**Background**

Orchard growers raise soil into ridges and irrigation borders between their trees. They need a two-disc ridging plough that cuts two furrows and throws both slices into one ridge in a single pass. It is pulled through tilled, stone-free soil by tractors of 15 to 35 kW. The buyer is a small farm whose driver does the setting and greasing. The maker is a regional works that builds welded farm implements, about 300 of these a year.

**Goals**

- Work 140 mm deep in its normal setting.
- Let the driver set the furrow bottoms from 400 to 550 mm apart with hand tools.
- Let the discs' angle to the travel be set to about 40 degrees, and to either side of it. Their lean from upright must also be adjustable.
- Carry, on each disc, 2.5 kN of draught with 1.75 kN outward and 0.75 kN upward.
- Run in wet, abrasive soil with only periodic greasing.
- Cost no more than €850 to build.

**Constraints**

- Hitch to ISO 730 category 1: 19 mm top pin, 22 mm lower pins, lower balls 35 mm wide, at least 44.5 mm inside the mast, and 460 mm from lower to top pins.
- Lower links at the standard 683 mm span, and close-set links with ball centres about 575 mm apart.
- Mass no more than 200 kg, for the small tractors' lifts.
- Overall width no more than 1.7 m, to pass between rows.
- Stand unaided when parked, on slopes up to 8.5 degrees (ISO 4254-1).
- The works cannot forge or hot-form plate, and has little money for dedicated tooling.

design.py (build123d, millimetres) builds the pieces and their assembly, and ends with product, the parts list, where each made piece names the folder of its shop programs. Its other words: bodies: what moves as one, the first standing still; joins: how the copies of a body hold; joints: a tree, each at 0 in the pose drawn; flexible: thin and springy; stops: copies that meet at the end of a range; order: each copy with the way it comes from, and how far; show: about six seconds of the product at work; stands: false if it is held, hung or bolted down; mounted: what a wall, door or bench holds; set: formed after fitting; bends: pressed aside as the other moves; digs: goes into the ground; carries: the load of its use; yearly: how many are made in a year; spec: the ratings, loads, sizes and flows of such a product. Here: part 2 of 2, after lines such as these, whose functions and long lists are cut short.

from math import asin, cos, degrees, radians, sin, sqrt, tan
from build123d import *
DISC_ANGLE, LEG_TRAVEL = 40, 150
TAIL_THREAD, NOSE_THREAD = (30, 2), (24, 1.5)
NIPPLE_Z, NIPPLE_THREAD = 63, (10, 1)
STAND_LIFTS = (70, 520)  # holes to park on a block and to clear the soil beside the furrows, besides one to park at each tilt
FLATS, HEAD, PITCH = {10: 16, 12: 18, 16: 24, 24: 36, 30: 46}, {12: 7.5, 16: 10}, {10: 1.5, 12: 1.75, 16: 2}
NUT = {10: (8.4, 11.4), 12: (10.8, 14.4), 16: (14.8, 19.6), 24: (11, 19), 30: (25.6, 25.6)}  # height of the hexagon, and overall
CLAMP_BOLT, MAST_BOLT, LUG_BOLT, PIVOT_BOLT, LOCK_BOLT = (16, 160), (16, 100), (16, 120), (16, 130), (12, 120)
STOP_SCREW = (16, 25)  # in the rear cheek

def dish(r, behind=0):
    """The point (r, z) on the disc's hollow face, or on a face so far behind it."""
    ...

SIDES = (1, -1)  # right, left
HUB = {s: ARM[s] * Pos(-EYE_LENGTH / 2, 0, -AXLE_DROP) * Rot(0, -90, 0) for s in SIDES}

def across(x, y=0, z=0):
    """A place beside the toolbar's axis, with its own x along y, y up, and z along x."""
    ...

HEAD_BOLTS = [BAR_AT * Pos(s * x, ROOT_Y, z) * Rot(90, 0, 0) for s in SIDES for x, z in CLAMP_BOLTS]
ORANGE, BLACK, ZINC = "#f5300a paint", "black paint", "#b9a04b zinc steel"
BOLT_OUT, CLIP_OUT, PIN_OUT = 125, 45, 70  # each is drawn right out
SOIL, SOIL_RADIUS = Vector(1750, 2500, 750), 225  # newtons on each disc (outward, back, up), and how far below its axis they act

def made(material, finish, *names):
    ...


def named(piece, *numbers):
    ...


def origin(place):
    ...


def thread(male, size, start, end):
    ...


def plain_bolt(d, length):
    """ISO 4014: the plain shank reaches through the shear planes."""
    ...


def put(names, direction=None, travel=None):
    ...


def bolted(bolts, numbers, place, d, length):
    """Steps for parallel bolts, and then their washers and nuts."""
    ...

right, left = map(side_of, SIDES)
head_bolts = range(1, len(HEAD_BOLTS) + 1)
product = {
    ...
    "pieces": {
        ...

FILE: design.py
        **made("spring steel", BLACK, "Disc"),  # 65Mn, quenched in oil
        "Tube plug": {"bought": "ribbed plug for 33.7 x 5 mm tube", "material": "LDPE", "finish": "black plastic", "flexible": True},
        "Stand pin": {"bought": "clevis pin ISO 2341 B 12x60", "material": "steel", "finish": ZINC},
        "Clip": {"bought": "R-clip 3 mm", "material": "spring steel", "finish": ZINC, "flexible": True},
        **{name: {"bought": "triple-lip cassette seal 48x75x14 NBR", "material": "rubber NBR", "finish": "black rubber"}
           for name in ("Seal", "Seal sleeve")},
        "Hub cap": {"bought": "pressed grease cap for a 62 mm hub bore", "material": "steel", "finish": "zinc steel"},
        **{name: {"bought": "taper roller bearing 30207", "material": "bearing steel 100Cr6"} for name in ("Large cone", "Large cup")},
        **{name: {"bought": "taper roller bearing 30206", "material": "bearing steel 100Cr6"} for name in ("Small cone", "Small cup")},
        "Thrust washer": {"bought": "ISO7089 M24"},
        "Castle nut": {"bought": "thin castle nut DIN 979 M24x1.5", "material": "steel", "threads": thread(False, NOSE_THREAD, [0, 0, 0], [0, 0, NUT[24][1]])},
        "Split pin": {"bought": "split pin ISO 1234 5x40", "material": "steel", "set": True},
        "Grease nipple": {"bought": "grease nipple DIN 71412 A M10x1", "material": "steel", "finish": ZINC,
                          "threads": thread(True, NIPPLE_THREAD, [0, 0, 0], [0, 0, -6])},
        "Axle washer": {"bought": "wedge-locking washer DIN 25201 M30", "material": "steel", "finish": BLACK},
        "Axle nut": {"bought": "hexagon nut ISO 8673 M30x2", "material": "steel", "finish": BLACK,
                     "threads": thread(False, TAIL_THREAD, [0, 0, 0], [0, 0, NUT[30][1]])},
        "Disc screw": {"bought": "square-neck plough bolt DIN 608 M10x35, 8.8", "material": "steel", "finish": "zinc steel",
                       "threads": thread(True, (10, PITCH[10]), [0, 0, -10], [0, 0, -34])},
        **{name: plain_bolt(*size) for name, size in
           (("Lock bolt", LOCK_BOLT), ("Clamp bolt", CLAMP_BOLT), ("Mast bolt", MAST_BOLT), ("Lug bolt", LUG_BOLT), ("Pivot bolt", PIVOT_BOLT))},
        "Stop screw": {"bought": "ISO4017 M{}x{}".format(*STOP_SCREW), "finish": ZINC},
        **{f"Washer M{d}": {"bought": f"ISO7089 M{d}", "finish": ZINC} for d in (10, 12, 16)},
        **{f"Nut M{d}": {"bought": f"ISO10511 M{d}", "finish": ZINC} for d in (10, 12, 16)},
    },
    "bodies": {"frame": ["Toolbar-1"], **right["bodies"], **left["bodies"]},
    "joins": [*right["joins"], *left["joins"]],
    "joints": [*right["joints"], *left["joints"]],
    "stops": [*right["stops"], *left["stops"]],
    "bends": [["Clip-1", "Stand pin-1"], ["Clip-2", "Stand pin-2"]],
    "order": [
        put(["Toolbar-1"]), put(["End cap-1"], [1, 0, 0], 20), put(["End cap-2"], [-1, 0, 0], 20), put(named("Brace lug", 1, 2), [0, 0, 1], 20),
        put(["Stand arm-1"], [1, 0, 0], 20), put(["Stand arm-2"], [-1, 0, 0], 20), put(named("Stand sleeve", 1, 2), [0, 1, 0], 20),
        {"group": "headstock", "steps": [put(["Cross tube-1"]), *right["headstock"], *left["headstock"]]},

        *right["groups"], *left["groups"],
        put(["@headstock"], [0, -1, 0], 40), put(named("Backing plate", 1, 2), [0, 1, 0], 40),
        *bolted(named("Clamp bolt", *head_bolts), head_bolts, HEAD_BOLTS[0], *CLAMP_BOLT),
        put(["Brace-1"], [0, 0, 1], 220), put(named("Brace spacer", 1, 2), [0, 0, 1], 70),
        *bolted(["Mast bolt-1", "Lug bolt-1"], (17, 18), across(0), *LUG_BOLT),
        put(["@right stand"], [0, 0, -1], 140), put(["@left stand"], [0, 0, -1], 140),
        put(named("Stand pin", 1, 2), [0, 1, 0], 70), put(named("Clip", 1, 2), [1, 0, 0], 30),
        *right["order"], *left["order"]],
    "show": [{"move": {"right clip": CLIP_OUT, "left clip": CLIP_OUT}, "seconds": 0.2},
             {"move": {"right stand pin": PIN_OUT, "left stand pin": PIN_OUT}, "seconds": 0.3},
             {"move": {"right stand": STAND_LIFTS[-1], "left stand": STAND_LIFTS[-1]}, "seconds": 0.8},
             {"move": {"right stand pin": 0, "left stand pin": 0}, "seconds": 0.3}, {"move": {"right clip": 0, "left clip": 0}, "seconds": 0.2},
             {"move": {"right width": LEG_TRAVEL, "left width": LEG_TRAVEL}, "seconds": 1},
             {"move": {"right disc": 900, "left disc": 900}, "seconds": 3.5, "steady": True}],
    "carries": [{"on": named("Disc", 1, 2), "newtons": 2 * SOIL.Y, "way": [0, 1, 0]}],

    "spec": {"size": [1660, None, 1060], "grams": 181000,
             "loads": [{"on": f"Disc-{n}", "newtons": round(SOIL.length), "way": list(Vector(s * SOIL.X, SOIL.Y, SOIL.Z).normalized()),
                        "at": origin(HUB[s] * Pos(-SOIL_RADIUS, 0, dish(SOIL_RADIUS)[1]))} for n, s in enumerate(SIDES, 1)]},
    "stands": False,
    "mounted": [*named("Hitch boss", *range(1, 9)), *named("Mast plate", 1, 2)],  # on three pins in ball ends, which let it rise and fall
    "digs": named("Disc", 1, 2),
}
